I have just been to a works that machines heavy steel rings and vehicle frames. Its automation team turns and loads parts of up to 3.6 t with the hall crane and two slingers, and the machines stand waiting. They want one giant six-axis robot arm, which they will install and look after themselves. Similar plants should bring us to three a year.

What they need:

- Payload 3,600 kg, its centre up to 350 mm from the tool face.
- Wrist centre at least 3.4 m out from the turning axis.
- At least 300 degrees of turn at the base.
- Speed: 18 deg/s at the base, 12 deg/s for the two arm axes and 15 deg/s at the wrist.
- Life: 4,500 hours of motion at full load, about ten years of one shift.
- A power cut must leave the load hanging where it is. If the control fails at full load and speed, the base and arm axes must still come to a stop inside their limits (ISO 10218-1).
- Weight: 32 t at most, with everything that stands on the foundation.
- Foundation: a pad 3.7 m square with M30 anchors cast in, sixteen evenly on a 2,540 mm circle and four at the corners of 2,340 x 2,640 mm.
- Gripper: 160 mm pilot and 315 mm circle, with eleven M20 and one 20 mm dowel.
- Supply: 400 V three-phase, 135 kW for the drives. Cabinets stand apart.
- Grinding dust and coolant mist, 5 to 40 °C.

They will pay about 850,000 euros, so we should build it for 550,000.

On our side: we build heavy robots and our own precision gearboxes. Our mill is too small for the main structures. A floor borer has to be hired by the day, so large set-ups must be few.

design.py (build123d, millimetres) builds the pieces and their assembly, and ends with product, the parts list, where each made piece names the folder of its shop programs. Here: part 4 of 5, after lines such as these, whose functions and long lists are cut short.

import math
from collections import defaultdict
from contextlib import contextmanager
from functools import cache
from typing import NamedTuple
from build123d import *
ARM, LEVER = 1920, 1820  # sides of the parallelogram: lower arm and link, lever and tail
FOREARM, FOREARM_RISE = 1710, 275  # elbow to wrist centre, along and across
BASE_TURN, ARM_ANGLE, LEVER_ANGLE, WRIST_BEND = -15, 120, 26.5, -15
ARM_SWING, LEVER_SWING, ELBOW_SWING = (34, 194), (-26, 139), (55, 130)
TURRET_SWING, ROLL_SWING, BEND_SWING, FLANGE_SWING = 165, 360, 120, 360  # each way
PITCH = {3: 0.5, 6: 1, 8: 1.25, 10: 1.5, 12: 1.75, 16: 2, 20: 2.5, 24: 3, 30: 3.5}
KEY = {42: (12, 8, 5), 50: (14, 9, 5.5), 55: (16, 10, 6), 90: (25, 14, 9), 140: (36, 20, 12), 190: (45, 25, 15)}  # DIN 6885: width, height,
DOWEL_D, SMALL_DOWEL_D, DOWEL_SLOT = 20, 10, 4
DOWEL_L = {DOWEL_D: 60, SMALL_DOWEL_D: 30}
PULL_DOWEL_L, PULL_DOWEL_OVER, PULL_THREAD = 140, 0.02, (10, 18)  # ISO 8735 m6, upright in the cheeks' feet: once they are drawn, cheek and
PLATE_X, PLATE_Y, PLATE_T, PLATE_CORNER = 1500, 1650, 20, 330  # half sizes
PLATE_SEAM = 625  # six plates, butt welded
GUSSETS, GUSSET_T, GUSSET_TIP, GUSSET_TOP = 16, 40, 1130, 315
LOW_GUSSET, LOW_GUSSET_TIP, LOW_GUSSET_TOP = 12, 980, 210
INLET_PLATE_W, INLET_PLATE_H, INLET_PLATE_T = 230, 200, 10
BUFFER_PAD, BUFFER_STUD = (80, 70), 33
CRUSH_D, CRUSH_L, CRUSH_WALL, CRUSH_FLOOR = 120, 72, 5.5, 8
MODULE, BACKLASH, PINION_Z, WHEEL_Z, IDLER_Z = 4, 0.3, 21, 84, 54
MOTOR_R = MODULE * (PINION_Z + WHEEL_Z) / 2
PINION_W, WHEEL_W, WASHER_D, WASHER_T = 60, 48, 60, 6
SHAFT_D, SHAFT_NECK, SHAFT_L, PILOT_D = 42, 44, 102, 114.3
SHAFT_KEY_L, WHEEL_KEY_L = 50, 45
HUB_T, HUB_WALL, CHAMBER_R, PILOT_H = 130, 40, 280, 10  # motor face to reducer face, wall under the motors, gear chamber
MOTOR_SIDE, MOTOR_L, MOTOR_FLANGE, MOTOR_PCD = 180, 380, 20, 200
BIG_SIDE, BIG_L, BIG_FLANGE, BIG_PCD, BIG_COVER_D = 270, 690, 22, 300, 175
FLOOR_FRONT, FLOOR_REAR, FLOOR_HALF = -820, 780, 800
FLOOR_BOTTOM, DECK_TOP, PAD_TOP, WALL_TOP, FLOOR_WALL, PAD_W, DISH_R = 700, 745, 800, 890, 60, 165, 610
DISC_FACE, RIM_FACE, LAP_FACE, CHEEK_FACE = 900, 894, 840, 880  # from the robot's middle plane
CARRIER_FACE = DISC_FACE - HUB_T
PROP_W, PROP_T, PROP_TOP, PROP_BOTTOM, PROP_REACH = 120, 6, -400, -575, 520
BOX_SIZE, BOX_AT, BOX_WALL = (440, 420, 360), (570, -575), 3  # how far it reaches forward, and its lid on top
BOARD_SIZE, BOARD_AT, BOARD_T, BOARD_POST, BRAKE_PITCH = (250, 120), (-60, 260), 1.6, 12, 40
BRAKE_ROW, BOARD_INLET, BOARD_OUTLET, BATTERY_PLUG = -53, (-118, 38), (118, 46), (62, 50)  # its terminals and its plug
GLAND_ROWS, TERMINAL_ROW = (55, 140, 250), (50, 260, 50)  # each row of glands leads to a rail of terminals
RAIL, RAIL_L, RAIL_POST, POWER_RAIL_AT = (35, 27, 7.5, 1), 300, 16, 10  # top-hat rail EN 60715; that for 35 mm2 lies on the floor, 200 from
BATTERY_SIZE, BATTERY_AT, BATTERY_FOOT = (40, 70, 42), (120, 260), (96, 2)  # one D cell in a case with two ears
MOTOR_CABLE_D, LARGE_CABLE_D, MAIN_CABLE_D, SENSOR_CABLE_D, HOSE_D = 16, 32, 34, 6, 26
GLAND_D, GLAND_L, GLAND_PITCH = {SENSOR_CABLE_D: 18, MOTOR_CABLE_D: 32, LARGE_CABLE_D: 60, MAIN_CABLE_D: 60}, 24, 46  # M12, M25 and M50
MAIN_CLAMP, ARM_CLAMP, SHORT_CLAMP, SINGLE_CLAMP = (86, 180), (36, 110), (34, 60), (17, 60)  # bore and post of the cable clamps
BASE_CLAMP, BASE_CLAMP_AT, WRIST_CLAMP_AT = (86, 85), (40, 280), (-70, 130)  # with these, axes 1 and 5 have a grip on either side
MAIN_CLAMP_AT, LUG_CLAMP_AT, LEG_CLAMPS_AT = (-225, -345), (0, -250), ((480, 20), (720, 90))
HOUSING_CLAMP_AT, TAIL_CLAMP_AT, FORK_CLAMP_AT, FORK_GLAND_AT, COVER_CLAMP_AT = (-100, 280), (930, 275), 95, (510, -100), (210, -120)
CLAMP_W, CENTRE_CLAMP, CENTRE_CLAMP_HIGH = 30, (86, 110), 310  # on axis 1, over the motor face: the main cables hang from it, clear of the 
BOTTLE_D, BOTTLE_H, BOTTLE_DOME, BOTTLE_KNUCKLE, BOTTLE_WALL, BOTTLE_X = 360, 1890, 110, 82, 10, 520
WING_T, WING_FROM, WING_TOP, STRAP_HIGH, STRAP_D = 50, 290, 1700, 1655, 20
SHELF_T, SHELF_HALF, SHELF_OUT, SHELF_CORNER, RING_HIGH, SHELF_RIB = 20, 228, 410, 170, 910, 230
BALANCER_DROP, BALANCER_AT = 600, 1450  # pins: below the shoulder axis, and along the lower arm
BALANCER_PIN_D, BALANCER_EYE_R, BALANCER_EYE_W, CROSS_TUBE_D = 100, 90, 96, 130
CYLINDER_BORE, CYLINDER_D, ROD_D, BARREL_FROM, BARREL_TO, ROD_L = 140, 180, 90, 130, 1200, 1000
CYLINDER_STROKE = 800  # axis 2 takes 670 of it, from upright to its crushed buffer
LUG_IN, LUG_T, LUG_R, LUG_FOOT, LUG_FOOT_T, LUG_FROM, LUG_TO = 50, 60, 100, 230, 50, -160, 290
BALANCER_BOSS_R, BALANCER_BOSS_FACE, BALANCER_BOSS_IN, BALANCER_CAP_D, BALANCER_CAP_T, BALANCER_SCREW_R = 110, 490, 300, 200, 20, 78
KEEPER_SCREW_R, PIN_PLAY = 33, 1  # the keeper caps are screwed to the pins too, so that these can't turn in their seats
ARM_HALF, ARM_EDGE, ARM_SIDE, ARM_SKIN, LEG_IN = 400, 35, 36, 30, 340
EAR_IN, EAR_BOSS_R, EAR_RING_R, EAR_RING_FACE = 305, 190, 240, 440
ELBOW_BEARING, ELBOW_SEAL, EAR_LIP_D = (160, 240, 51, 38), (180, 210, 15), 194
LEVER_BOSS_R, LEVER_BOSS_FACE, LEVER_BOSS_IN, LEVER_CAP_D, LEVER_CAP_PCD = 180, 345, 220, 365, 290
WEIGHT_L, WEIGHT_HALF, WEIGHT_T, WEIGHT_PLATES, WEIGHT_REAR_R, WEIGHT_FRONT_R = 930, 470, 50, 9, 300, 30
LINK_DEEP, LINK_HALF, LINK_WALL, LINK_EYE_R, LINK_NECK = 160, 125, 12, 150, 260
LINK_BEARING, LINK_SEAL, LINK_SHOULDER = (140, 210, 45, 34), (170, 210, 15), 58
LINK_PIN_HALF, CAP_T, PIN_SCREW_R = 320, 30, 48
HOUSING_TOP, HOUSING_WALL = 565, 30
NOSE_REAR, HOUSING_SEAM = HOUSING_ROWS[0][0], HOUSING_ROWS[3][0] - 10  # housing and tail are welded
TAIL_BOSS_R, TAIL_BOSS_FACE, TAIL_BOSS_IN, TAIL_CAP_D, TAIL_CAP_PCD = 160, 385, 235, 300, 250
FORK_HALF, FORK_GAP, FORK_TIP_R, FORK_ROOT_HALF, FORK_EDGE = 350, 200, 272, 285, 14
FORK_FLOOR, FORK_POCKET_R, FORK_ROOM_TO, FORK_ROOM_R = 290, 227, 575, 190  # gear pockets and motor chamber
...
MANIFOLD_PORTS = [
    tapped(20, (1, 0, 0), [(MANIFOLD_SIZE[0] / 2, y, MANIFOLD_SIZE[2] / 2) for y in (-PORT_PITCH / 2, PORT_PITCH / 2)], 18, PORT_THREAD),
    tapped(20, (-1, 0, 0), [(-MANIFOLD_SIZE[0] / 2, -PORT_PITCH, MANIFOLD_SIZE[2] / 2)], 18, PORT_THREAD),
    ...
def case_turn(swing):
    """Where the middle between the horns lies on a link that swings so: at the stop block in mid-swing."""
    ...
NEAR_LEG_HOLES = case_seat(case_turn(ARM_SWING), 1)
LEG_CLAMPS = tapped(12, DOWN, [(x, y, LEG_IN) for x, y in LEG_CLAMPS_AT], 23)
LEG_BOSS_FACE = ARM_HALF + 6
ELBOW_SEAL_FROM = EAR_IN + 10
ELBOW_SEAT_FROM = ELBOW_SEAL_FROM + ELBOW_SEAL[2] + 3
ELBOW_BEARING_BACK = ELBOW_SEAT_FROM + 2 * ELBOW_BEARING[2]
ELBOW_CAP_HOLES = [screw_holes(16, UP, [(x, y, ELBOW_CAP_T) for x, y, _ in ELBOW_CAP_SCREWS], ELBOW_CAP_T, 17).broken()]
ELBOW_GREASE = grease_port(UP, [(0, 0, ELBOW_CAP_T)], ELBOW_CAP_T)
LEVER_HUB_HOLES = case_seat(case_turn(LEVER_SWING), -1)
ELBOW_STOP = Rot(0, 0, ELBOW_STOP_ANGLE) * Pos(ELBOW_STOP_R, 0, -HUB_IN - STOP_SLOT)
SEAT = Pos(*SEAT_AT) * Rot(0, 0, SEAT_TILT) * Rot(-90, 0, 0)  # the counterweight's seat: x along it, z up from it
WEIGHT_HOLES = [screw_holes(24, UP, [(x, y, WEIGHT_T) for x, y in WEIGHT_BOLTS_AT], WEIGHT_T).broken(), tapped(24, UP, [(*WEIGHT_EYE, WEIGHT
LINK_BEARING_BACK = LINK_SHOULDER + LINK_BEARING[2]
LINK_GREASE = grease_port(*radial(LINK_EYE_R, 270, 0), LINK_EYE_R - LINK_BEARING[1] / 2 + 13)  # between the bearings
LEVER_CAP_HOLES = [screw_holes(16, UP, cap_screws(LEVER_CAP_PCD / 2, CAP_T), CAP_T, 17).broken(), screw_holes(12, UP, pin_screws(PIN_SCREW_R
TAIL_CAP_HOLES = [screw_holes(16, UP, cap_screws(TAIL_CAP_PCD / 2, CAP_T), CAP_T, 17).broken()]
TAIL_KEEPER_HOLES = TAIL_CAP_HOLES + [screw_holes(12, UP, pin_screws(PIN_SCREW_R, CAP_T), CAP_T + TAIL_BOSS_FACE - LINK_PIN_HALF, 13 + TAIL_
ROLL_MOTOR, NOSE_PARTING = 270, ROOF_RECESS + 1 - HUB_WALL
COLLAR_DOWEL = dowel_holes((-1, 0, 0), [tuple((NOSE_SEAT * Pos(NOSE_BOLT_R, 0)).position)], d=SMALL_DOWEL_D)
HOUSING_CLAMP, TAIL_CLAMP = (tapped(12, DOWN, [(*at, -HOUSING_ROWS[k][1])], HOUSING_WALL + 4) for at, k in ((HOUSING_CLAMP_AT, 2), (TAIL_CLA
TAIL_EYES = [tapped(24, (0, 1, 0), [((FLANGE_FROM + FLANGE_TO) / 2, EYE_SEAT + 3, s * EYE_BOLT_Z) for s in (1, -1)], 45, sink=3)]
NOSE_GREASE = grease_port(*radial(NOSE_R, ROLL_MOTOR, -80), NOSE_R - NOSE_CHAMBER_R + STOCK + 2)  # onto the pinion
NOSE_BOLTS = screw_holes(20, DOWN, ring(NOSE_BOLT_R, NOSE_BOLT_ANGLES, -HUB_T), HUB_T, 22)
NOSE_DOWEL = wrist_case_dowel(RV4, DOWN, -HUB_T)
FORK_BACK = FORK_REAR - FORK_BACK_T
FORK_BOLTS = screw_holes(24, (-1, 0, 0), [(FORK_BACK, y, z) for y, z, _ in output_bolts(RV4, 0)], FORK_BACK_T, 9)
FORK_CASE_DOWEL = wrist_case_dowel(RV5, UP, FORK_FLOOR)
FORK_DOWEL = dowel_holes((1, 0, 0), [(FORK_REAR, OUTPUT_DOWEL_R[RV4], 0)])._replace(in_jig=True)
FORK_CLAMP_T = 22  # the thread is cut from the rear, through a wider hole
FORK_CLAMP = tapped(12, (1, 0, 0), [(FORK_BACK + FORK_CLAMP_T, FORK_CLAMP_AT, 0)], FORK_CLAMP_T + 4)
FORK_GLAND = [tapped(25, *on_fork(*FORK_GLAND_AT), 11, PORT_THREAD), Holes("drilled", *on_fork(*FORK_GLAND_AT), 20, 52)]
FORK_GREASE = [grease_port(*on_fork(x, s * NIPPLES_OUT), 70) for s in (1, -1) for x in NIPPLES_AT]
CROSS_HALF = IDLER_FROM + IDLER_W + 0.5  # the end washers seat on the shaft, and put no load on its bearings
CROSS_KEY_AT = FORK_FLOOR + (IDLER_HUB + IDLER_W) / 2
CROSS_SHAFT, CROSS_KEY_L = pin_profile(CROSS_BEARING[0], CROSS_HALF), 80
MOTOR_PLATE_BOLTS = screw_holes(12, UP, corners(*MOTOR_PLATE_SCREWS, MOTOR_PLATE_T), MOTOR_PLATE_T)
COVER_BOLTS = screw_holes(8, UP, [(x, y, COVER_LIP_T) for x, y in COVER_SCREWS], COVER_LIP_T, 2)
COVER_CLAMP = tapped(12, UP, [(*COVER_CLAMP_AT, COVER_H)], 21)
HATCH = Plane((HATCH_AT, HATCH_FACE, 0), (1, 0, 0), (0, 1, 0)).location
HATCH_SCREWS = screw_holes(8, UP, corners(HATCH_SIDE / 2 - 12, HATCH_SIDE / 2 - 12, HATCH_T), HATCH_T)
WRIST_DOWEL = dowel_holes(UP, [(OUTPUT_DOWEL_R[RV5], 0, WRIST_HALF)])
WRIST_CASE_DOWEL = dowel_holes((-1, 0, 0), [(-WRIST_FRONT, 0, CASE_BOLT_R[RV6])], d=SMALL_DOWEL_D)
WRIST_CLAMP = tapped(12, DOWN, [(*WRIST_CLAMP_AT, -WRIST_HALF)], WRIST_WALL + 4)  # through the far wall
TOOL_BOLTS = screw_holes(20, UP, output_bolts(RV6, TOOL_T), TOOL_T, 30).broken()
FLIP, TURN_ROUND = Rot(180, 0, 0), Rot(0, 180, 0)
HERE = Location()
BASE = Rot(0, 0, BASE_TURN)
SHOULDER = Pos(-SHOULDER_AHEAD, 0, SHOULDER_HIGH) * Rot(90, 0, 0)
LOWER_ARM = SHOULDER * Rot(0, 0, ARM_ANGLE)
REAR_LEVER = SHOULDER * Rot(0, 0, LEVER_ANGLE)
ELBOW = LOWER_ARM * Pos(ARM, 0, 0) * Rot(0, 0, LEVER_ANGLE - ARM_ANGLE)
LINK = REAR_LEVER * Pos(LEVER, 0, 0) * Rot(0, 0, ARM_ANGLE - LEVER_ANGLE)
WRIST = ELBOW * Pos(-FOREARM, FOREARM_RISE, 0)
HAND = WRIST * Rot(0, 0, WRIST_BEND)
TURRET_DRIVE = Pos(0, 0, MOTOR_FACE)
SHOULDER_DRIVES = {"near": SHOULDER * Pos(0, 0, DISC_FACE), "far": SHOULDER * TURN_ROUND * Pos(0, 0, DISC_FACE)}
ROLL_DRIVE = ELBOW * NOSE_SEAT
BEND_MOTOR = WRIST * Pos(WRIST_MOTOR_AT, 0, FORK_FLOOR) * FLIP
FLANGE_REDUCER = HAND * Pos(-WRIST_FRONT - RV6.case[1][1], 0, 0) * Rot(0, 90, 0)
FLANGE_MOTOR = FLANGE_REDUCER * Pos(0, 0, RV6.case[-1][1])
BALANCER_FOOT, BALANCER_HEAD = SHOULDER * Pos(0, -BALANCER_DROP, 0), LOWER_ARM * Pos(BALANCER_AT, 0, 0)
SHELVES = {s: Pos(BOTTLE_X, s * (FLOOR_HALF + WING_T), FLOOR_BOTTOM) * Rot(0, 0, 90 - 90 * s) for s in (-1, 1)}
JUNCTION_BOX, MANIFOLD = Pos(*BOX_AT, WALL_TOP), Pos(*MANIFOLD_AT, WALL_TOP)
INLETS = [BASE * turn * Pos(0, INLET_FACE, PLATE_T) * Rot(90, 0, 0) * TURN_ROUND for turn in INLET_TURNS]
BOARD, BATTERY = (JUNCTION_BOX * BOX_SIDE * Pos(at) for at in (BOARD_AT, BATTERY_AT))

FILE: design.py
SWITCH = MANIFOLD * Plane(MANIFOLD_PORTS[3].at[0], (1, 0, 0), MANIFOLD_PORTS[3].out).location
CRANE = 3000  # a lift that clears everything


def balancer_length(arm_angle):
    return (Vector(*polar(BALANCER_AT, arm_angle)) + Vector(0, BALANCER_DROP)).length


CYLINDER = BALANCER_FOOT * Rot(0, 0, math.degrees(math.acos(polar(BALANCER_AT, ARM_ANGLE)[0] / balancer_length(ARM_ANGLE))))


def point(frame, x=0, y=0, z=0):
    return list((frame * Pos(x, y, z)).position)


def way(frame, x=0, y=0, z=0):
    return (frame * Pos(x, y, z)).position - frame.position


def mouths(frame, holes, lift=0):
    """A frame on each hole, with z out of the metal."""
    return [frame * Plane(origin=Vector(p) + Vector(holes.out) * lift, z_dir=holes.out).location for p in holes.at]


def sides(frame):
    return [frame, frame * FLIP]


class Robot:
    """Where each copy lies, what it moves with, what drives it, and when it is put in."""

    def __init__(self):
        self.places, self.bodies, self.shapes = defaultdict(list), defaultdict(list), {}
        self.order, self.joins, self.joints, self.couples = [], [], [], []
        self.motors, self.plugs = defaultdict(list), defaultdict(list)

    def place(self, piece, body, *places):
        copies = [f"{piece}-{len(self.places[piece]) + k + 1}" for k in range(len(places))]
        self.places[piece] += places
        self.bodies[body] += copies
        return copies

    def put(self, copies, *moves):
        """The moves lead from their place outward."""
        path = {"path": [list(m) for m in moves]} if len(moves) > 1 else {"from": list(moves[0].normalized()), "travel": moves[0].length} if moves else {}
        self.order.append({"put": copies, **path})

    def fit(self, piece, body, place, *moves, **joins):
        """One copy; its moves are given in its own frame, and a number is a move along z."""
        (copy,) = self.place(piece, body, place)
        self.put([copy], *[way(place, *m) if isinstance(m, tuple) else way(place, z=m) for m in moves])
        self.joins += [[copy, other, how] for how, others in joins.items() for other in others]
        return copy

    def fit_all(self, piece, body, places, travel, *then):
        copies = self.place(piece, body, *places)
        self.put(copies, way(places[0], z=travel), *then)
        return copies

    def screw(self, body, frame, holes, length, past=0, *then, locked=False):
        return self.fit_all(f"Screw M{holes.size}x{length}" + ", thread lock" * locked, body, mouths(frame, holes, -holes.sink), length + holes.sink + past, *then)

    def dowel(self, body, frame, holes, into, past=0):
        length = DOWEL_L[holes.d]
        self.joins += [[copy, into, "press"] for copy in self.fit_all(f"Dowel {holes.d}", body, mouths(frame, holes, -length / 2), length + past)]

    def plug(self, piece, body, frame, holes):
        self.fit_all(piece, body, mouths(frame, holes, -holes.sink), 30)

    @contextmanager
    def aside(self, name, *moves):
        """What is built on the bench and then fitted as one."""
        outer, self.order = self.order, []
        yield
        self.order, steps = outer, self.order
        self.order.append({"group": name, "steps": steps})
        self.put([f"@{name}"], *moves)

    def hinge(self, name, on, moves, frame, **more):
        self.joints.append({"name": name, "type": "hinge", "on": on, "moves": moves, "at": point(frame), "axis": list(way(frame, z=1)), **more})

    def couple(self, follows, drive, ratio, between, **more):
        self.couples.append({"follows": follows, "drive": drive, "ratio": ratio, "between": between, **more})

    def sense(self, joint, frame):
        """1 if the joint turns about the frame's +z, else -1."""
        return round(Vector(next(j for j in self.joints if j["name"] == joint)["axis"]).dot(way(frame, z=1)))

    def copies(self, piece, shape):
        self.shapes[piece] = shape
        return [place * shape for place in self.places[piece]]


# ================================================================ drives
# Axes 1 to 3 run in oil, and their breathers stay on top. Axes 4 to 6 tilt every way, and run in grease; the case of axis 4 is shut, with a fifth left empty for it to swell.
# The faces of their cases, motors and covers go together with flange sealant, which is no piece here
def place_reducer(robot, u, name, joint, case, carrier, shaft):
    """case, carrier and shaft are (body, frame); the shaft's body is the one that bears the motors. Gives all copies, the case first."""
    (case_body, case_at), (carrier_body, at), (motor_body, shaft_at) = case, carrier, shaft
    z, x = layers(u), way(at.inverse() * case_at, x=1)
    phase = u.pins * math.degrees(math.atan2(x.Y, x.X)) + lobe_phase(u)
    part = lambda kind, body, *places: robot.place(f"{u.name} reducer {kind}", body, *places)
    cranks = [at * Pos(*p) * Rot(0, 0, phase) for p in ring(u.crank_r, crank_angles(u))]
    throws = [Pos(u.throw, 0, z.discs[0]), Pos(-u.throw, 0, z.discs[1])]
    seats = (z.first - z.disc_w + 2, z.second)

    copies = part("case", case_body, case_at) + part("carrier", carrier_body, at) + part("flange", carrier_body, at)
    case_moves = next(j for j in robot.joints if j["name"] == joint)["moves"] == case_body
    mover, turns = copies[0 if case_moves else 1], robot.sense(joint, at) * (1 if case_moves else -1)
    copies += part("main bearing", case_body, case_at * Pos(0, 0, z.first) * FLIP, case_at * Pos(0, 0, z.second))
    copies += part("seal", case_body, case_at * Pos(0, 0, max(u.case[0][1], 0) + 2), case_at * Pos(0, 0, min(u.case[-1][1], u.reach) - 2) * FLIP)
    copies += part("crank bearing", carrier_body, *[crank * Pos(0, 0, seat) for crank in cranks for seat in seats])
    copies += part("input bearing", carrier_body, *[at * Pos(0, 0, seat) for seat in seats])
    discs = [part("disc", f"{name} disc {k + 1}", at * Pos(*polar(u.throw, phase + 180 * k), z.discs[k] + z.disc_w / 2) * Rot(180 * k, 0, 0))[0] for k in range(2)]
    rollers, planets = [], []
    for k, crank in enumerate(cranks):
        body = f"{name} crank {k + 1}"
        rollers.append(part("eccentric bearing", body, *[crank * throw for throw in throws]))
        planets += part("planet", body, crank)
        copies += part("crank", body, crank) + rollers[k]
        robot.hinge(body, carrier_body, body, crank)
        robot.couple(body, f"{name} disc 1", -1, [rollers[k][0], discs[0]], unit=True)
    for k, throw in enumerate(throws):
        robot.hinge(f"{name} disc {k + 1}", f"{name} crank 1", f"{name} disc {k + 1}", cranks[0] * throw)
    robot.couple(f"{name} disc 1", joint, -u.pins * turns, [discs[0], mover], unit=True)
    robot.couple(f"{name} disc 2", f"{name} crank 1", -1, [discs[1], rollers[0][1]], unit=True)
    sun = part("input", f"{name} input", shaft_at)
    robot.hinge(f"{name} input", motor_body, f"{name} input", shaft_at)
    robot.couple(f"{name} input", f"{name} crank 1", -(u.ratio + (motor_body == case_body)) / u.pins, [sun[0], planets[0]], unit=True)
    return copies + discs + planets + sun


def fit_wheel(robot, u, name, piece, shaft_at):
    """The gear wheel on a reducer's input shaft, with its key and circlip."""
    face, body = shaft_at * Pos(0, 0, -u.wheel_gap - WHEEL_W), f"{name} input"
    robot.fit(f"Key {KEY[u.shaft_d][0]}x{WHEEL_KEY_L}", body, face * Pos(0, 0, WHEEL_W / 2), (30, 0, 0))
    wheel = robot.fit(piece, body, face, -WHEEL_W - u.tube[2] if u.tube else -2 * WHEEL_W)
    robot.fit(f"Circlip {u.shaft_d}", body, face, -90, snap=[f"{u.name} reducer input-{len(robot.places[f'{u.name} reducer input'])}"])
    return wheel


def fit_end_washer(robot, body, frame):
    robot.fit("End washer", body, frame, 20)
    robot.screw(body, frame, WASHER_HOLE, 30, locked=True)


def place_motor(robot, joint, on, frame, turn=0, big=False, rotor_body=None):
    """A motor with its key. Gives the body that its rotor turns with."""
    kind, at = "Large motor" if big else "Motor", frame * Rot(0, 0, turn)
    body = rotor_body or f"{joint} rotor {len(robot.plugs[joint]) + 1}"
    copies = robot.place(kind, on, at) + robot.place(f"{kind} rotor", body, frame)
    robot.motors[joint] += copies
    robot.plugs[joint].append(at)
    robot.put(copies + (robot.place("Large motor end cover", on, at) if big else []))
    robot.fit(f"Key {KEY[SHAFT_D][0]}x{SHAFT_KEY_L}", body, frame * Pos(0, 0, -(SHAFT_NECK + SHAFT_L) / 2), (30, 0, 0))
    if not rotor_body:
        robot.hinge(body, on, body, frame)
    return body


def fit_pinion(robot, body, frame, drive, wheel, teeth=WHEEL_Z):
    face = frame * Pos(0, 0, -SHAFT_NECK - PINION_W)
    pinion = robot.fit("Pinion", body, face, -PINION_W - 10)
    fit_end_washer(robot, body, face * FLIP)
    robot.couple(body, drive, -robot.sense(drive, frame) * teeth / PINION_Z, [pinion, wheel])


def fit_motor(robot, joint, on, drive, angle, wheel, turn=0, big=False, then=()):
    """A motor whose pinion meshes with the wheel under the drive's face. A large motor's inner thread opens into the oil, and thread lock seals it."""
    frame = drive * Rot(0, 0, angle) * Pos(MOTOR_R, 0, 0)
    with robot.aside(f"{joint} motor {len(robot.plugs[joint]) + 1}", way(frame, z=HUB_T), *then):
        fit_pinion(robot, place_motor(robot, joint, on, frame, turn, big), frame, f"{joint} input", wheel)
    robot.screw(on, frame * Rot(0, 0, turn), MOTOR_HOLES[big], 45 if big else 40, BIG_L if big else MOTOR_L, *then, locked=big)


def under(drive):
    return drive * Pos(0, 0, -HUB_T) * FLIP


def fit_buffers(robot, body, frame, patterns):
    for holes in patterns:
        (seat,) = mouths(frame, holes)
        robot.fit("Crush tube", body, seat, 30)
        robot.fit("Buffer", body, seat * Pos(0, 0, CRUSH_FLOOR), CRUSH_L + BUFFER_STUD)


def fit_stop_block(robot, body, frame):
    with robot.aside(f"stop {len(robot.places['Stop block']) + 1}", way(frame, z=300)):
        robot.fit("Stop block", body, frame)
        fit_buffers(robot, body, frame, STOP_HOLES[1:])
    robot.screw(body, frame, STOP_HOLES[0], 150)


def fit_clamp(robot, piece, body, frame, holes, *runs, moves=(30,)):
    """runs: the way that the cables take through each."""
    for p, run in zip(holes.at, runs):
        robot.fit(piece, body, frame * Plane(origin=p, x_dir=run, z_dir=holes.out).location, *moves)


def fit_cap(robot, piece, body, frame, patterns, lengths):
    robot.fit(piece, body, frame, 100)
    for holes, length in zip(patterns, lengths):
        robot.screw(body, frame, holes, length)


# ================================================================ the robot, from the floor up
def build_base(robot):
    flipped = [Pos(0, 0, PLATE_T) * turn for turn in (FLIP, TURN_ROUND)]
    middle = [robot.fit("Middle plate", "base", BASE)]
    middle.append(robot.fit("Middle plate", "base", BASE * Rot(0, 0, 180), 100, weld=middle))
    plates = [robot.fit("Corner plate", "base", BASE * turn, (0, 100, 0), weld=[middle[k % 2]]) for k, turn in enumerate([HERE, Rot(0, 0, 180), *flipped])]
    robot.joins += [[plates[0], plates[3], "weld"], [plates[1], plates[2], "weld"]]
    pedestal = robot.fit("Pedestal", "base", BASE, 400, weld=middle + plates)
    for k, angle in enumerate(evenly(GUSSETS)):
        x, y = polar(GUSSET_TIP - 150, angle)
        plate = middle[x < 0] if abs(y) < PLATE_SEAM else plates[{(True, True): 0, (False, False): 1, (True, False): 2, (False, True): 3}[x > 0, y > 0]]
        robot.fit("Low gusset" if k == LOW_GUSSET else "Gusset", "base", BASE * Rot(0, 0, angle) * Rot(90, 0, 0) * Pos(0, 0, -GUSSET_T / 2), (400, 0, 0), weld=[pedestal, plate])
    kinds = iter(SOCKET_KINDS)
    for k, inlet in enumerate(INLETS):
        with robot.aside(f"inlet {k + 1}", way(inlet, z=500)):
            robot.fit("Inlet plate", "base", inlet)
            robot.plug("Earth stud", "base", inlet, EARTH_THREAD)
            for x, y in SOCKETS:
                robot.fit(next(kinds), "base", inlet * Pos(x, y, INLET_PLATE_T), 30)
                robot.screw("base", inlet * Pos(x, y, INLET_PLATE_T), SOCKET_SCREWS, 20)
        robot.screw("base", inlet, INLET_PLATE_HOLES[0], 30)
    robot.dowel("base", BASE, PEDESTAL_HOLES[1], pedestal)
    fit_clamp(robot, "Base cable clamp", "base", BASE, PLATE_CLAMP, (*BASE_CLAMP_AT, 0))


def build_turret(robot):
    robot.hinge("axis 1", "base", "turret", HERE, range=[BASE_TURN - TURRET_SWING, BASE_TURN + TURRET_SWING])
    case, carrier = under(BASE * Rot(0, 0, BASE_CASE_TURN) * TURRET_DRIVE), under(TURRET_DRIVE * Rot(0, 0, 45))
    with robot.aside("axis 1 reducer", Vector(0, 0, 400)):
        robot.put(place_reducer(robot, RV1, "axis 1", "axis 1", ("base", case), ("turret", carrier), ("turret", under(TURRET_DRIVE))))
        wheel = fit_wheel(robot, RV1, "axis 1", "Turret gear", under(TURRET_DRIVE))
        fit_buffers(robot, "turret", carrier, BASE_BUFFERS)
        robot.plug("Oil plug", "base", case, CASE_PORTS[RV1][0])
    robot.screw("base", case, CASE_SCREWS[RV1], 220)
    with robot.aside("turret floor", Vector(0, 0, 300)):
        floor = robot.fit("Turret floor", "turret", HERE)
        robot.dowel("turret", HERE, FLOOR_BRACKET_DOWELS, floor)
    robot.screw("turret", HERE, FLOOR_CARRIER_BOLTS, 140)
    robot.fit("Seal 140x170", "turret", TURRET_DRIVE * FLIP, -40, press=[floor])
    robot.plug("Vent plug", "turret", HERE, FLOOR_PLUG)
    with robot.aside("cable bracket", Vector(0, 0, 200)):
        robot.fit("Cable bracket", "turret", TURRET_DRIVE)
        fit_clamp(robot, "Centre cable clamp", "turret", TURRET_DRIVE, BRACKET_HOLES[2], UP)
    robot.screw("turret", TURRET_DRIVE, BRACKET_HOLES[0], 30, locked=True)
    for angle in TURRET_MOTORS:
        fit_motor(robot, "axis 1", "turret", TURRET_DRIVE, angle, wheel)
    for piece, own in (("Near lug", lambda holes: holes), ("Far lug", Holes.mirrored)):
        robot.fit(piece, "turret", BALANCER_FOOT, (0, 800, 0))
        robot.screw("turret", BALANCER_FOOT, own(LUG_BOLT_HOLES), 80)
        robot.dowel("turret", BALANCER_FOOT, own(LUG_DOWEL_HOLES)._replace(out=(0, 1, 0)), floor, LUG_FOOT_T)
    fit_clamp(robot, "Main cable clamp", "turret", HERE, FLOOR_CLAMP, (0, 1, 0))
    fit_clamp(robot, "Cable clamp", "turret", BALANCER_FOOT, LUG_CLAMP, (0, 1, 0))
    return floor


def build_cheek(robot, side, floor, move):
    face = SHOULDER_DRIVES[side] * Pos(0, 0, -DISC_FACE)
    own = lambda holes: holes if side == "near" else holes.mirrored()
    with robot.aside(f"{side} cheek", move):
        robot.fit(f"{side.capitalize()} cheek", "turret", SHOULDER)
        plate = robot.fit("Shoulder disc", "turret", face, 200)
        robot.screw("turret", SHOULDER, own(CHEEK_LAP_BOLTS), 80)
        robot.dowel("turret", SHOULDER, own(CHEEK_LAP_DOWELS._replace(out=DOWN)), plate, CHEEK_LAP_DOWELS.depth)
        fit_stop_block(robot, "turret", face * CHEEK_STOP)
    from_the_front = way(face, z=-150), Vector(-1500, 0, 0)
    robot.screw("turret", SHOULDER, own(CHEEK_FOOT_BOLTS), 150, 35, *from_the_front)
    seats = mouths(SHOULDER, own(CHEEK_FOOT_DOWELS)._replace(out=(0, 1, 0)), -DOWEL_L[DOWEL_D] / 2)
    robot.joins += [[copy, floor, "press"] for copy in robot.fit_all("Pull dowel", "turret", seats, PULL_DOWEL_L + 45, *from_the_front)]

def fit_shoulder_reducer(robot, side, joint, body, case):
    carrier = under(SHOULDER_DRIVES[side])
    robot.put(place_reducer(robot, RV2, joint, joint, (body, case), ("turret", carrier), ("turret", carrier)), way(carrier, z=-300))
    robot.screw(body, case, CASE_SCREWS[RV2], 70)
    robot.plug("Oil plug", body, case, CASE_PORTS[RV2][0])
    return fit_wheel(robot, RV2, joint, "Centre gear", carrier)


def fit_shoulder_motors(robot, side, joint, wheel):
    drive = SHOULDER_DRIVES[side]
    robot.screw("turret", drive * Pos(0, 0, -DISC_FACE), DISC_CARRIER_BOLTS, 140)
    robot.plug("Vent plug", "turret", drive * Pos(0, 0, -DISC_FACE), DISC_PLUG)
    fit_cap(robot, "Blank cover", "turret", drive * Pos(*polar(MOTOR_R, SPARE_SEAT)), BLANK_HOLES, [30])
    for angle in SHOULDER_MOTORS:
        fit_motor(robot, joint, "turret", drive, angle, wheel, 90 if angle else -90)
    fit_motor(robot, joint, "turret", drive, BIG_MOTOR, wheel, 135 if side == "near" else 225, big=True)
    with robot.aside(f"{side} motor prop", way(drive, y=-300)):
        foot = robot.fit("Prop foot", "turret", drive)
        for x in (-PROP_W / 2, PROP_W / 2 - PROP_T):
            robot.fit("Prop side", "turret", drive * Plane.YZ.offset(x).location, (0, 100, 0), weld=[foot])
    robot.screw("turret", drive, PROP_HOLES[0], 30)


def build_shoulder(robot, floor):
    robot.hinge("axis 2", "turret", "lower arm", SHOULDER, range=[a - ARM_ANGLE for a in ARM_SWING])
    robot.hinge("axis 3", "turret", "lever", SHOULDER, range=[a - LEVER_ANGLE for a in LEVER_SWING])
    build_cheek(robot, "near", floor, Vector(0, 0, 300))
    with robot.aside("lower arm", way(SHOULDER, z=-120), Vector(0, 0, CRANE)):
        head = robot.fit("Arm head", "lower arm", LOWER_ARM)
        near, far = (robot.fit(piece, "lower arm", LOWER_ARM, (-100, 0, 0), weld=[head]) for piece in ("Near leg", "Far leg"))
        robot.dowel("lower arm", LOWER_ARM, NEAR_LEG_HOLES[1], near)
        fit_clamp(robot, "Cable clamp", "lower arm", LOWER_ARM, LEG_CLAMPS, (1, 0, 0), (1, 0, 0))
        wheel = fit_shoulder_reducer(robot, "near", "axis 2", "lower arm", LOWER_ARM * Rot(0, 0, case_turn(ARM_SWING)) * Pos(0, 0, CARRIER_FACE) * FLIP)
        seat = SHOULDER * Pos(0, 0, -LEG_BOSS_FACE)
        rings = robot.place("Support bearing outer ring", "lower arm", seat) + robot.place("Support bearing inner ring", "lever", seat)
        robot.put(rings, way(seat, z=-100))
        robot.joins.append([rings[0], far, "press"])
    fit_shoulder_motors(robot, "near", "axis 2", wheel)
    with robot.aside("lever", way(SHOULDER, z=-1500)):
        hub = robot.fit("Lever hub", "lever", REAR_LEVER)
        root = robot.fit("Lever root", "lever", REAR_LEVER, 100, weld=[hub])
        robot.fit("Lever beam", "lever", REAR_LEVER, (100, 0, 0), weld=[root])
        robot.dowel("lever", REAR_LEVER, LEVER_HUB_HOLES[1], hub)
        fit_stop_block(robot, "lever", REAR_LEVER * ELBOW_STOP)
        wheel = fit_shoulder_reducer(robot, "far", "axis 3", "lever", REAR_LEVER * Rot(0, 0, case_turn(LEVER_SWING)) * Pos(0, 0, -CARRIER_FACE))
    robot.joins.append([rings[1], hub, "press"])
    build_cheek(robot, "far", floor, way(SHOULDER, z=-500))
    fit_shoulder_motors(robot, "far", "axis 3", wheel)


def fit_balancer_pin(robot, piece, body, frame, face, *moves):
    """The keeper cap draws the pin up to itself."""
    robot.fit(piece, body, frame * Pos(0, 0, PIN_PLAY / 2), *moves)
    near, far = (side * Pos(0, 0, face) for side in sides(frame))
    fit_cap(robot, "Keeper cap", body, near, KEEPER_CAP_HOLES, [30, 30])
    fit_cap(robot, "Balancer cap", body, far, BALANCER_CAP_HOLES, [30])


def build_balancer(robot):
    shortest = BARREL_TO + BALANCER_EYE_R + 5 - balancer_length(ARM_ANGLE)
    robot.hinge("balancer foot", "turret", "barrel", CYLINDER)
    robot.joints.append({"name": "balancer stroke", "type": "slide", "on": "barrel", "moves": "rod", "at": point(CYLINDER, BARREL_TO), "axis": list(way(CYLINDER, x=1)), "range": [shortest, shortest + CYLINDER_STROKE]})
    rod = CYLINDER * Pos(balancer_length(ARM_ANGLE), 0, 0)
    with robot.aside("balancer cylinder", way(CYLINDER, x=CRANE)):
        robot.put(robot.place("Cylinder barrel", "barrel", CYLINDER) + robot.place("Cylinder rod", "rod", rod))
        robot.plug("Grease nipple", "barrel", CYLINDER, BARREL_GREASE[0])
        robot.plug("Vent plug", "barrel", CYLINDER, CYLINDER_VENT[0])
        robot.plug("Grease nipple", "rod", rod, ROD_GREASE[0])
    fit_balancer_pin(robot, "Lower balancer pin", "turret", BALANCER_FOOT, LUG_IN + LUG_T, 2 * (LUG_IN + LUG_T) + 3, (1000, 0, 0))
    fit_balancer_pin(robot, "Upper balancer pin", "lower arm", BALANCER_HEAD, BALANCER_BOSS_FACE, 2 * BALANCER_BOSS_FACE + 20)


def fit_link_pivot(robot, body, frame, face, seat, *caps):
    """The pin is drawn up to one cap, the near one if seat is 1; the other clamps sleeves, cones and spacer against that one."""
    robot.fit("Link pin", body, frame * Pos(0, 0, seat * PIN_PLAY / 2), LINK_PIN_HALF + face + 20)
    for side, (cap, patterns) in zip(sides(frame), caps):
        robot.fit("Pin sleeve", body, side, face - LINK_BEARING_BACK + 20)
        fit_cap(robot, cap, body, side * Pos(0, 0, face), patterns, [40, 65])


def fit_roll_drive(robot):
    """The motor goes in through the underside of the housing; with the elbow stretched it can be changed in place."""
    robot.hinge("axis 4", "forearm", "fork", ROLL_DRIVE, range=[-ROLL_SWING, ROLL_SWING])
    at = under(ROLL_DRIVE)
    with robot.aside("axis 4 reducer", way(at, z=200)):
        robot.put(place_reducer(robot, RV4, "axis 4", "axis 4", ("forearm", at), ("fork", at), ("forearm", at)))
        wheel = fit_wheel(robot, RV4, "axis 4", "Roll gear", at)
        robot.plug("Oil plug", "forearm", at, CASE_PORTS[RV4][0])
    robot.screw("forearm", at, CASE_SCREWS[RV4], 200)
    fit_motor(robot, "axis 4", "forearm", ROLL_DRIVE, ROLL_MOTOR, wheel, then=[way(ELBOW, y=-450)])


def build_elbow(robot):
    """The seals of elbow and link point their lips away from the bearings: spent grease lifts them and leaves, and dirt stays out."""
    robot.hinge("elbow", "lower arm", "forearm", ELBOW)
    robot.hinge("link foot", "lever", "link", LINK)
    with robot.aside("elbow housing", way(LOWER_ARM, x=800)):
        housing = robot.fit("Elbow housing", "forearm", ELBOW)
        robot.fit("Tail", "forearm", ELBOW, (100, 0, 0), weld=[housing])
        robot.dowel("forearm", ELBOW, COLLAR_DOWEL, housing)
        with robot.aside("nose", way(ROLL_DRIVE, z=-100)):
            nose = robot.fit("Nose", "forearm", ROLL_DRIVE)
            robot.fit("Seal 60x80", "forearm", ROLL_DRIVE * FLIP, -40, press=[nose])
            robot.plug("Grease nipple", "forearm", ROLL_DRIVE, NOSE_GREASE[0])
            robot.dowel("forearm", ROLL_DRIVE, NOSE_DOWEL, nose)
        robot.screw("forearm", ROLL_DRIVE, NOSE_BOLTS, 140)
        for holes, *moves in ((HOUSING_CLAMP, 220, (-200, 0, 0), (0, -700, 0)), (TAIL_CLAMP, 370, (0, -700, 0))):  # through the openings in the underside
            fit_clamp(robot, "Short clamp", "forearm", ELBOW * Pos(0, 0, HOUSING_WALL), holes._replace(out=UP), (1, 0, 0), moves=moves)
        robot.fit_all("Eye bolt", "forearm", [mouth * Rot(0, 0, 90) for mouth in mouths(ELBOW, TAIL_EYES[0], -TAIL_EYES[0].sink)], 60)
        fit_roll_drive(robot)
    for side in sides(LOWER_ARM * Pos(ARM, 0, 0)):
        pin = robot.fit("Elbow pin", "forearm", side, 300, press=[housing])
        robot.fit("Seal 180x210", "lower arm", side * Pos(0, 0, ELBOW_SEAL_FROM + ELBOW_SEAL[2]) * FLIP, -150, press=["Arm head-1"])
        for seat in (side * Pos(0, 0, ELBOW_SEAT_FROM), side * Pos(0, 0, ELBOW_BEARING_BACK) * FLIP):
            rings = robot.place("Elbow bearing cone", "forearm", seat) + robot.place("Elbow bearing cup", "lower arm", seat)
            robot.put(rings, way(side, z=150))
            robot.joins.append([rings[0], pin, "press"])
        robot.fit("Shim ring", "lower arm", side * Pos(0, 0, ELBOW_BEARING_BACK), 50)
        fit_cap(robot, "Elbow cap", "lower arm", side * Pos(0, 0, EAR_RING_FACE), ELBOW_CAP_HOLES, [40])
        robot.plug("Grease nipple", "lower arm", side * Pos(0, 0, EAR_RING_FACE), ELBOW_GREASE[0])
    with robot.aside("link", way(REAR_LEVER, x=380), way(REAR_LEVER, z=700)):
        beam = robot.fit("Link beam", "link", LINK)
        for body, end in (("lever", LINK), ("forearm", LINK * Pos(ARM, 0, 0) * TURN_ROUND)):
            eye = robot.fit("Link eye", "link", end, (-100, 0, 0), weld=[beam])
            robot.plug("Grease nipple", "link", end, LINK_GREASE[0])
            for second, side in enumerate(sides(end)):
                if second:
                    robot.fit("Cone spacer", body, side, LINK_HALF + LINK_SHOULDER + 10)
                seat = side * Pos(0, 0, LINK_SHOULDER)
                rings = robot.place("Link bearing cup", "link", seat) + robot.place("Link bearing cone", body, seat)
                robot.put(rings, way(side, z=100))
                robot.joins.append([rings[0], eye, "press"])
                robot.fit("Seal 170x210", "link", side * Pos(0, 0, LINK_HALF - LINK_SEAL[2]), 40, press=[eye])
    fit_link_pivot(robot, "lever", REAR_LEVER * Pos(LEVER, 0, 0), LEVER_BOSS_FACE, 1, *2 * [("Lever cap", LEVER_CAP_HOLES)])
    fit_link_pivot(robot, "forearm", ELBOW * Pos(LEVER, 0, 0), TAIL_BOSS_FACE, -1, ("Tail cap", TAIL_CAP_HOLES), ("Tail keeper cap", TAIL_KEEPER_HOLES))
    plates = [REAR_LEVER * SEAT * Pos(0, 0, k * WEIGHT_T) for k in range(WEIGHT_PLATES)]
    for plate in plates:
        robot.fit("Weight plate", "lever", plate, 100)
    robot.screw("lever", plates[-1], WEIGHT_HOLES[0], WEIGHT_PLATES * WEIGHT_T + 50)
    robot.fit("Eye bolt", "lever", mouths(plates[-1], WEIGHT_HOLES[1])[0], 60)


def build_wrist(robot):
    robot.hinge("axis 5", "fork", "wrist", WRIST, range=[-BEND_SWING - WRIST_BEND, BEND_SWING - WRIST_BEND])
    robot.hinge("axis 6", "wrist", "flange", FLANGE_REDUCER, range=[-FLANGE_SWING, FLANGE_SWING])
    with robot.aside("fork", way(WRIST, x=-100)):
        fork = robot.fit("Fork", "fork", WRIST)
        for holes in (FORK_DOWEL, FORK_CASE_DOWEL, FORK_CASE_DOWEL.mirrored()):
            robot.dowel("fork", WRIST, holes, fork)
        for piece, (thread, _) in zip(2 * ("Grease relief", "Grease nipple"), FORK_GREASE):
            robot.plug(piece, "fork", WRIST, thread)
        robot.plug("Cable gland", "fork", WRIST, FORK_GLAND[0])
    robot.screw("fork", WRIST, FORK_BOLTS, 80)
    fit_clamp(robot, "Short clamp", "fork", WRIST * Pos(-FORK_CLAMP_T, 0, 0), FORK_CLAMP._replace(out=(-1, 0, 0)), (0, 1, 0))

    shaft = WRIST * Pos(IDLER_AT, 0, 0)
    robot.hinge("cross shaft", "fork", "cross shaft", shaft)
    with robot.aside("wrist body", way(HAND, x=-600)):
        body = robot.fit("Wrist body", "wrist", HAND)
        for holes in (WRIST_DOWEL, WRIST_DOWEL.mirrored(), WRIST_CASE_DOWEL):
            robot.dowel("wrist", HAND, holes, body)
        fit_clamp(robot, "Single clamp", "wrist", HAND * Pos(0, 0, WRIST_WALL), WRIST_CLAMP._replace(out=UP), (1, 0, 0), moves=(80, (90, 0, 0), (0, 200, 0)))  # through the hatch
    wheels, idlers = [], []
    for name, *frames in zip(("axis 5 near", "axis 5 far"), sides(WRIST), sides(HAND)):
        case, carrier = (frame * Pos(0, 0, WRIST_HALF + RV5.reach) * FLIP for frame in frames)
        sun = case * Rot(0, 0, 180 / WHEEL_Z)
        robot.fit("Wrist shim", "fork", frames[0] * Pos(0, 0, FORK_FLOOR), 100)
        robot.put(place_reducer(robot, RV5, name, "axis 5", ("fork", case), ("wrist", carrier), ("fork", sun)), way(case, z=-200))
        robot.screw("wrist", carrier, THROUGH_BOLTS, 200)
        robot.screw("fork", case, CASE_SCREWS[RV5], 50)
        wheels.append(fit_wheel(robot, RV5, name, "Wrist gear", sun))
    for side in sides(shaft):
        seat = side * Pos(0, 0, FORK_FLOOR - CROSS_BEARING[2])
        rings = robot.place("Shaft bearing outer ring", "fork", seat) + robot.place("Shaft bearing inner ring", "cross shaft", seat)
        robot.put(rings, way(side, z=120))
        robot.joins.append([rings[0], fork, "press"])
    robot.fit("Cross shaft", "cross shaft", shaft, 2 * CROSS_HALF, glue=["Shaft bearing inner ring-1", "Shaft bearing inner ring-2"])  # retaining compound, against creep
    for side in sides(shaft):
        robot.fit(f"Key {KEY[CROSS_BEARING[0]][0]}x{CROSS_KEY_L}", "cross shaft", side * Pos(0, 0, CROSS_KEY_AT), (12, 0, 0), 120)
    with robot.aside("axis 5 motor", way(WRIST, z=500)):
        rotor = place_motor(robot, "axis 5", "fork", BEND_MOTOR, -90)
        robot.fit("Motor plate", "fork", BEND_MOTOR * FLIP, 120)
        robot.screw("fork", BEND_MOTOR, MOTOR_HOLES[False], 40, MOTOR_L)
        fit_pinion(robot, rotor, BEND_MOTOR, "cross shaft", "Idler-1", IDLER_Z)
    robot.screw("fork", BEND_MOTOR * FLIP, MOTOR_PLATE_BOLTS, 40)
    for side in sides(shaft):
        idlers.append(robot.fit("Idler", "cross shaft", side * Pos(0, 0, IDLER_FROM), 120))
        fit_end_washer(robot, "cross shaft", side * Pos(0, 0, CROSS_HALF))
    robot.couple("cross shaft", "axis 5 near input", -robot.sense("axis 5 near input", shaft) * WHEEL_Z / IDLER_Z, [idlers[0], wheels[0]])
    for piece, side in zip(("Near cover", "Far cover"), sides(WRIST)):
        seat = side * Pos(0, 0, FORK_HALF)
        with robot.aside(piece.lower(), way(seat, z=100)):
            cover = robot.fit(piece, "fork", seat)
            robot.fit("Seal 36x52", "fork", seat * Pos(0, 0, COVER_BOSS_FROM + TUBE_SEAL[RV5][2]) * FLIP, 60, press=[cover])
        robot.screw("fork", seat, COVER_BOLTS, 25)
    fit_clamp(robot, "Single clamp", "fork", seat, COVER_CLAMP, (*COVER_CLAMP_AT, 0))

    at = FLANGE_REDUCER
    with robot.aside("axis 6 drive", way(at, z=-500)):
        robot.put(place_reducer(robot, RV6, "axis 6", "axis 6", ("wrist", at), ("flange", at), ("wrist", at)))
        with robot.aside("axis 6 motor", way(at, z=150)):
            place_motor(robot, "axis 6", "wrist", FLANGE_MOTOR, 90, rotor_body="axis 6 input")
        robot.screw("wrist", FLANGE_MOTOR, MOTOR_HOLES[False], 40, MOTOR_L)
    robot.screw("wrist", at, CASE_SCREWS[RV6], 160)
    for piece, thread in zip(("Grease relief", "Grease nipple"), CASE_PORTS[RV6][::2]):
        robot.plug(piece, "wrist", at, thread)
    fit_cap(robot, "Wrist hatch", "wrist", HAND * HATCH, [HATCH_SCREWS], [20])
    with robot.aside("tool flange", way(at, z=-100)):
        robot.dowel("flange", at * FLIP, OUTPUT_DOWELS[RV6], robot.fit("Tool flange", "flange", at * FLIP))
    robot.screw("flange", at * FLIP, TOOL_BOLTS, 70)


def build_services(robot):
    with robot.aside("manifold", Vector(300, 0, 0)):
        robot.fit("Manifold", "turret", MANIFOLD)
        for piece, k in (("Hose fitting", 0), ("Hose fitting", 1), ("Pressure gauge", 2), ("Charging valve", 4), ("Relief valve", 5)):
            robot.plug(piece, "turret", MANIFOLD, MANIFOLD_PORTS[k])
        robot.fit("Pressure switch", "turret", SWITCH, 30)
    robot.screw("turret", MANIFOLD, MANIFOLD_SCREWS, 65)
    with robot.aside("junction box", Vector(600, 0, 0)):
        robot.fit("Junction box", "turret", JUNCTION_BOX)
        robot.fit("Brake board", "turret", BOARD, 60, (0, 200, 0))
        from_above = Vector(0, 0, BOX_SIZE[2])
        robot.fit_all("Screw M3x10", "turret", mouths(JUNCTION_BOX, BOARD_POSTS, BOARD_T), 60, from_above)
        robot.put(robot.place("Backup battery", "turret", BATTERY), way(BATTERY, z=60), from_above)
        robot.screw("turret", BATTERY, BATTERY_SCREWS, 10, 60, from_above)
        for rail in (JUNCTION_BOX * rail for rail in RAILS):
            robot.put(robot.place("Terminal strip", "turret", rail), way(rail, z=70), from_above)
            robot.screw("turret", rail, RAIL_SCREWS, 10, 60, from_above)
    robot.screw("turret", JUNCTION_BOX, BOX_SCREWS, 30, locked=True)  # the compound seals them too
    robot.fit("Junction box lid", "turret", JUNCTION_BOX, 100)
    robot.screw("turret", JUNCTION_BOX, LID_HOLES, 20)
    for s, shelf in SHELVES.items():
        face = Pos(0, s * FLOOR_HALF, 0) * Rot(90, 0, 0)
        with robot.aside(f"bottle rack {len(robot.places['Wing']) + 1}", way(shelf, y=300)):
            wing = robot.fit("Wing", "turret", face * Pos(0, 0, -WING_T * (s > 0)))
            tray = robot.fit("Shelf", "turret", shelf, (0, 100, 0), weld=[wing])
            ribs = [robot.fit("Shelf rib", "turret", shelf * Pos(x, 0, SHELF_T) * Plane.YZ.location, (0, 100, 0), weld=[wing, tray]) for x in (-SHELF_HALF, SHELF_HALF - SHELF_T)]
            robot.fit("Bottle ring", "turret", shelf * Pos(0, 0, RING_HIGH - FLOOR_BOTTOM), 100, weld=[wing, *ribs])
        robot.screw("turret", face, WING_HOLES[0].mirrored() if s > 0 else WING_HOLES[0], 80)
        foot = shelf * Pos(0, BOTTLE_D / 2, SHELF_T)
        robot.fit("Gas bottle", "turret", foot, 1100, rests=[tray])  # the strap also draws it against the wing
        robot.fit("Bottle valve", "turret", mouths(foot, BOTTLE_NECK)[0] * Rot(0, 0, 90 * s + 90), 50)
        robot.fit("Bottle strap", "turret", shelf * Pos(0, BOTTLE_D / 2, STRAP_HIGH - FLOOR_BOTTOM), (0, 500, 0))
        robot.fit_all("Nut M20", "turret", [shelf * Pos(x, -WING_T, STRAP_HIGH - FLOOR_BOTTOM) * Rot(90, 0, 0) for x in (-STRAP_R, STRAP_R)], 50)


def build_robot():
    robot = Robot()
    build_base(robot)
    build_shoulder(robot, build_turret(robot))
    build_balancer(robot)
    build_elbow(robot)
    build_wrist(robot)
    build_services(robot)
    return robot


# ================================================================ cables and hoses
def stations(body, frame, *rows):
    """Points of a cable on one body: rows of (x, y, z) or (x, y, z, dx, dy, dz) in the frame."""
    return [(body, Vector(point(frame, *r[:3])), way(frame, *r[3:]).normalized() if r[3:] else None) for r in rows]


def joined(*legs):
    """Where no direction is given, the run goes on smoothly."""
    run = [station for leg in legs for station in leg]
    return [(body, p, given or ((run[k + 1][1] - p).normalized() + (p - run[k - 1][1]).normalized()).normalized()) for k, (body, p, given) in enumerate(run)]


def cable(d, finish, *legs):
    return {"d": d, "finish": finish, "through": [[body, list(p), list(w)] for body, p, w in joined(*legs)]}


def strand(spread, angle, *legs):
    """One of the cables that lie together round a run: so far from its middle, and so many degrees from its top."""
    side, last, run = Vector(UP), None, []
    for body, p, w in joined(*legs):
        bend = last.cross(w) if last else Vector()
        side = side.rotate(Axis((0, 0, 0), bend), last.get_angle(w)) if bend.length > 1e-6 else (side - w * side.dot(w)).normalized()
        run.append((body, p + side.rotate(Axis((0, 0, 0), w), angle) * spread, w))
        last = w
    return run


def bow(r, angle):
    """Rows round a bend that starts along z and turns toward x."""
    return [(r - x, 0, z, z, 0, x) for x, z, _ in ring(r, range(0, angle + 1, 45))]


def through_gland(gland, outward=1):
    """Between its row of terminals and the mouth of the gland."""
    y, z, _ = gland
    rail = RAILS[GLAND_ROWS.index(z)]
    x = rail.position.X - (TERMINAL_ROW[0] / 2 if rail is RAILS[0] else RAIL[2] + TERMINAL_ROW[2])
    rows = [(x, 0.75 * y), (2 * BOX_WALL - BOX_SIZE[0] / 2, y), (-BOX_SIZE[0] / 2 - GLAND_L - 6, y)]
    return stations("turret", JUNCTION_BOX, *[(*p, z, -outward, 0, 0) for p in rows[::outward]])


def to_plug(body, motor):
    return stations(body, motor * Pos(MOTOR_PLUG), (0, 0, -20, 0, 0, 1), (0, 0, 0, 0, 0, 1))

def main_cables():
    """From the sockets up through axis 1 to the junction box. Between the base clamp and the centre clamp they lie loose, without ties, and have no twist in mid-swing.
    Beyond the centre clamp they turn with the turret, and arch away from the lever."""
    low, high, (x, y), cables = PLATE_T + BASE_CLAMP[1], MOTOR_FACE + MAIN_CLAMP[1], BASE_CLAMP_AT, []
    top = MOTOR_FACE + CENTRE_CLAMP_HIGH + CLAMP_W / 2
    landing = Vector(*MAIN_CLAMP_AT) + (0, CLAMP_W / 2 + top - high)
    run = [
        stations("base", BASE, (1.06 * x, 1.06 * y, low, -x, -y, 0), (0.6 * x, 0.6 * y, low, -x, -y, 0), (0, 0, low + 170, 0, 0, 1)),
        stations("turret", HERE, (0, 0, top - CLAMP_W, 0, 0, 1)),
        stations("turret", Plane((0, 0, top), landing, UP).location, *bow(landing.length / 2, 180)),
        stations("turret", Plane(landing + (0, 0, top), (0, -1, 0), DOWN).location, *bow(top - high, 90)[1:]),
        stations("turret", HERE, (MAIN_CLAMP_AT[0], MAIN_CLAMP_AT[1] - CLAMP_W / 2, high, 0, -1, 0), (100, BOX_AT[1], 970, 1, 0, 0)),
    ]
    sockets = [inlet * Pos(*at) for inlet in INLETS for at in SOCKETS]
    for socket, angle, k in zip(sockets, (45, 135, 225, 315), (0, 1, 3, 2)):
        start = stations("base", socket, (0, 0, -INLET_PLATE_T - 6, 0, 0, -1), (0, 0, -110, 0, 0, -1))
        fixed, turning = (strand(0.72 * MAIN_CABLE_D, angle - twist, *run) for twist in (0, BASE_TURN))
        cables.append(cable(MAIN_CABLE_D, "black rubber", start, fixed[:len(run[0])], turning[len(run[0]):], through_gland(BOX_INLETS[k], -1)))
    return cables


def turret_cables(robot):
    ways = [
        [(225, -420, 1050), (300, -270, 930), (400, -130, 850), (370, -20, 840)],
        [(170, -440, 1090), (170, -340, 900), (260, -190, 775), (400, -40, 765), (380, 330, 780), (180, 400, 820)],
        [(130, -480, 1100), (125, -435, 925), (45, -355, 870)],
    ]
    return [cable(MOTOR_CABLE_D, "grey rubber", through_gland(gland), stations("turret", HERE, *rows), to_plug("turret", motor)) for gland, rows, motor in zip(UPPER_GLANDS[5:2:-1], ways, robot.plugs["axis 1"])]


def shoulder_cables(robot):
    """Over the top of each wing, behind the bottle, and along the disc; those of the far side pass under the lever."""
    cables = []
    for joint, s in (("axis 2", -1), ("axis 3", 1)):
        *small, large = robot.plugs[joint]
        for k, (gland, motor) in enumerate(zip(SHOULDER_GLANDS[s], [large, *small[::-s]])):
            o = (0, 32, 54)[k]
            if s > 0:
                rows = [[(180, -360, 870), (255, -210, 750)], [(230, -390, 965), (345, -290, 865)], [(240, -365, 970), (365, -290, 880)]][k]
                rows += [(470 + o, -90, 830), (490 + o, 150, 860), (430 + o, 490, 895), (400 + o, 625, 1100)]
            else:
                rows = [[(170, -720, 1065), (235, -715, 1110), (240, -745, 1105)][k]]
            rows += [(385 + o, s * 695, 1550), (340 + o, s * (800 + o / 2), WING_TOP + 25), (300 + 0.7 * o, s * 925, 1750 - o)]
            if k == 0:
                x, y, z = BIG_GLAND
                end = stations("turret", HERE, (0, s * 1235, 1640)) + stations("turret", motor, (x, s * (70 - y), z, 0, -s, 0), (x, -s * y, z, 0, -s, 0))
            else:
                rows += [(20, s * 1020, 1700), (-150, s * 1040, 1770)] if k == 1 else [(0, s * 1000, 1590), (-400, s * 1010, 1528, -1, 0, 0), (-580, s * 1020, 1660), (-610, s * 1060, 1840)]
                end = to_plug("turret", motor)
            cables.append(cable(gland[2], "black rubber" if k else "light grey rubber", through_gland(gland), stations("turret", HERE, *rows), end))
    return cables


def wrist_cables(robot):
    """Up the lug and between the legs, out of the arm's mouth, and in a free loop under the nose. Two go on to a clamp in the tail, so that axis 4 twists
    them over 2.1 m. That of axis 6 passes outside the gear pocket into the tube of axis 5, is clamped on both sides of it, and ends in a loop under the hatch."""
    (low, high), inside, cables = LEG_CLAMPS_AT, LEG_IN - ARM_CLAMP[1], []
    run = [
        stations("turret", HERE, (130, -644, 1115, -1, 0, -0.2), (-200, -610, 1065), (-390, -390, 1030)),
        stations("turret", BALANCER_FOOT * Pos(LUG_CLAMP.at[0]), (0, 0, ARM_CLAMP[1], 0, 1, 0)),
        stations("turret", HERE, (-310, -280, 1500), (-330, -280, 1850)),
        stations("lower arm", LOWER_ARM, (*low, inside, 1, 0, 0), (*high, inside, 1, 0, 0), (1350, 160, 190), (1590, 300, 190)),
        stations("forearm", ELBOW, (-420, -230, 70), (-280, -130, 0, 0.8, 1, 0)),
    ]
    for gland, (joint, angle, t) in zip(UPPER_GLANDS, (("axis 4", 285, 0), ("axis 5", 45, 9), ("axis 6", 165, -9))):
        legs = [through_gland(gland), strand(0.6 * MOTOR_CABLE_D, angle, *run)]
        if joint == "axis 4":
            legs = [legs[0], legs[1][:-2], stations("forearm", ELBOW, (-410, -80, 310), (-505, -45, 60)), to_plug("forearm", robot.plugs[joint][0])]
        else:
            front, rear = ((x, y + t, z + HOUSING_WALL + SHORT_CLAMP[1], 1, 0, 0) for x, y, z in HOUSING_CLAMP.at + TAIL_CLAMP.at)
            x, y, z = rear[:3]
            turn = FORK_BACK - SHORT_CLAMP[1]
            legs += [
                stations("forearm", ELBOW, (-240, 20, t, 0, 1, 0), (-215, 200 + t / 2, t - 60), front, (HOUSING_SEAM, y, front[2], 1, 0, -0.1), rear),
                stations("forearm", ELBOW, (x - z / 2, y, z / 2, 0, 0, 1), (x, y, 0, -1, 0, 0), (-300, FOREARM_RISE + 0.7 * t, 0.7 * t, -1, 0, 0), (NOSE_REAR + 30, FOREARM_RISE, t, -1, 0, 0)),
                stations("fork", WRIST, (FORK_BACK + 10, 0, t, -1, 0, 0), (turn, FORK_CLAMP_AT - 20, t, 0, 1, 0), (turn, FORK_CLAMP_AT + 12, t, 0, 1, 0)),
            ]
        if joint == "axis 5":
            legs += [stations("fork", WRIST, (530, 200, 90), (460, 162, 150), (WRIST_MOTOR_AT, MOTOR_PLUG[0], 90, 0, 0, -1)), to_plug("fork", robot.plugs[joint][0])]
        if joint == "axis 6":
            cover, (x, y), high = WRIST * FLIP * Pos(0, 0, FORK_HALF), COVER_CLAMP_AT, COVER_H + SINGLE_CLAMP[1]
            legs += [
                stations("fork", mouths(WRIST, FORK_GLAND[0])[0], (0, 0, -40, 0, 0, 1), (0, 0, 35, 0, 0, 1)),
                stations("fork", WRIST, (495, 395, -220), (400, 290, -440)),
                stations("fork", cover, (x, y, high, -x, -y, 0), (x / 4, y / 4, high, -x, -y, 0), (0, 0, COVER_H, 0, 0, -1)),
                stations("wrist", HAND, (0, 0, -WRIST_HALF, 0, 0, 1), (8, 55, -97, 0.1, 1, 0), (-6, 112, -76), (*WRIST_CLAMP_AT, WRIST_WALL + SINGLE_CLAMP[1] - WRIST_HALF, -1, 0, 0), (-200, 114, 0), (-155, 83, 96)),
                to_plug("wrist", robot.plugs[joint][0]),
            ]
        cables.append(cable(MOTOR_CABLE_D, "light grey rubber", *legs))
    return cables


def small_leads():
    """The pressure switch's cable, the wires from the board's terminals to the top rail, and the two leads of the battery's keyed plug."""
    switch = stations("turret", SWITCH * Pos(SWITCH_PLUG), (-90, 0, 0, 1, 0, 0), (0, 0, 0, 1, 0, 0))
    leads = [cable(SENSOR_CABLE_D, "grey rubber", through_gland(UPPER_GLANDS[-1]), stations("turret", HERE, (285, -385, 1100), (320, -365, 990), (400, -350, 925)), switch)]
    mouth, under = BOARD_T + 4, GLAND_ROWS[2] - TERMINAL_ROW[0] / 2 - BOARD_AT[1]
    rail = RAILS[2].position.X - RAIL[2] - TERMINAL_ROW[2] / 2 - BOARD_AT[0]
    runs = [[(x, y - 5, mouth, 0, -1, 0), (x + 5, y - 25, 30), (x + 55, y - 15, 135 - 8 * k, 1, 0, 0), (rail - 30, y - 15, 135 - 8 * k, 1, 0, 0), (rail, under, 135 - 8 * k, 0, 1, 0)] for k, (x, y) in enumerate(BRAKE_TERMINALS)]
    for s, (x, y) in ((-1, BOARD_INLET), (1, BOARD_OUTLET)):
        runs.append([(x + s * 6, y, mouth, s, 0, 0), (x + s * 24, y, mouth + 18, 0, 0, 1), (x + 70, y, 85 - 5 * s, 1, 0, 0), (rail - 25, y, 85 - 5 * s, 1, 0, 0), (rail, under + TERMINAL_ROW[0], 85 - 5 * s, 0, -1, 0)])
    leads += [cable(4, "grey rubber", stations("turret", BOARD, *run)) for run in runs]
    for k, finish in enumerate(("red plastic", "black plastic")):
        x, y = BATTERY_PLUG[0] + 2.5 * k, BATTERY_PLUG[1]
        leads.append(cable(1.5, finish, stations("turret", BATTERY, (-BATTERY_SIZE[0] / 2, 12 + 3 * k, 25, -1, 0, 0)), stations("turret", BOARD, (x, y, 14, 0, 0, -1), (x, y, BOARD_T + 5, 0, 0, -1))))
    return leads


def hoses():
    """From each bottle to the manifold, and from there to the cylinder."""
    top, (near, far), (outlet,) = FLOOR_BOTTOM + SHELF_T + BOTTLE_H + 10 + VALVE_H, mouths(MANIFOLD, MANIFOLD_PORTS[0], 60), mouths(MANIFOLD, MANIFOLD_PORTS[1], 60)
    ways = {
        -1: [(964, -980, 2055), (815, -930, 1725), (830, -880, 1442), (860, -760, 1200), (980, -380, 980)],
        1: [(967, 1000, 2380), (916, 950, 1714), (956, 800, 1326), (930, 560, 960), (905, 270, 910), (955, -5, 920, 0, -1, 0)],
    }
    runs = []
    for s, port in ((-1, near), (1, far)):
        y = s * (FLOOR_HALF + WING_T + BOTTLE_D / 2)
        arch = [(BOTTLE_X, y, top, 0, 0, 1), (690, y, 3025, 1, 0, 0), (923, y, 2843)] + [(1021, y + 20, 2445)] * (s < 0)
        runs.append(cable(HOSE_D, "light grey rubber", stations("turret", HERE, *arch, *ways[s]), stations("turret", port, (0, 0, 0, 0, 0, -1))))
    inlet = CYLINDER * Pos(CYLINDER_PORT)
    runs.append(cable(HOSE_D, "black rubber", stations("turret", outlet, (0, 0, 0, 0, 0, 1)), stations("turret", HERE, (440, -270, 1020), (-60, -330, 1120), (-180, -320, 1150), (-320, -300, 1170), (-510, -250, 1240)), stations("barrel", inlet, (-50, 80, 90, 0.3, -1, 0), (0, 0, 0, 0, 0, -1))))
    return runs


# ================================================================ what each piece is
RED, BLACK, DARK_GREY, STEEL = "#d81e14 paint", "black paint", "dark grey paint", "steel"
PLATE, CAST_STEEL, IRON, ALLOY_STEEL, C45 = "structural steel S355", "cast steel", "ductile iron", "alloy steel 42CrMo4", "steel C45"
MOTOR_RATED, MOTOR_PEAK, LARGE_RATED, LARGE_PEAK, GEARING = 48, 120, 190, 450, 0.8  # N m, and the gearing's efficiency


def stud(d, length, pitch=0):
    return [{"male": True, "d": d, "pitch": pitch or PITCH[d], "from": [0, 0, 0], "to": [0, 0, -length]}]
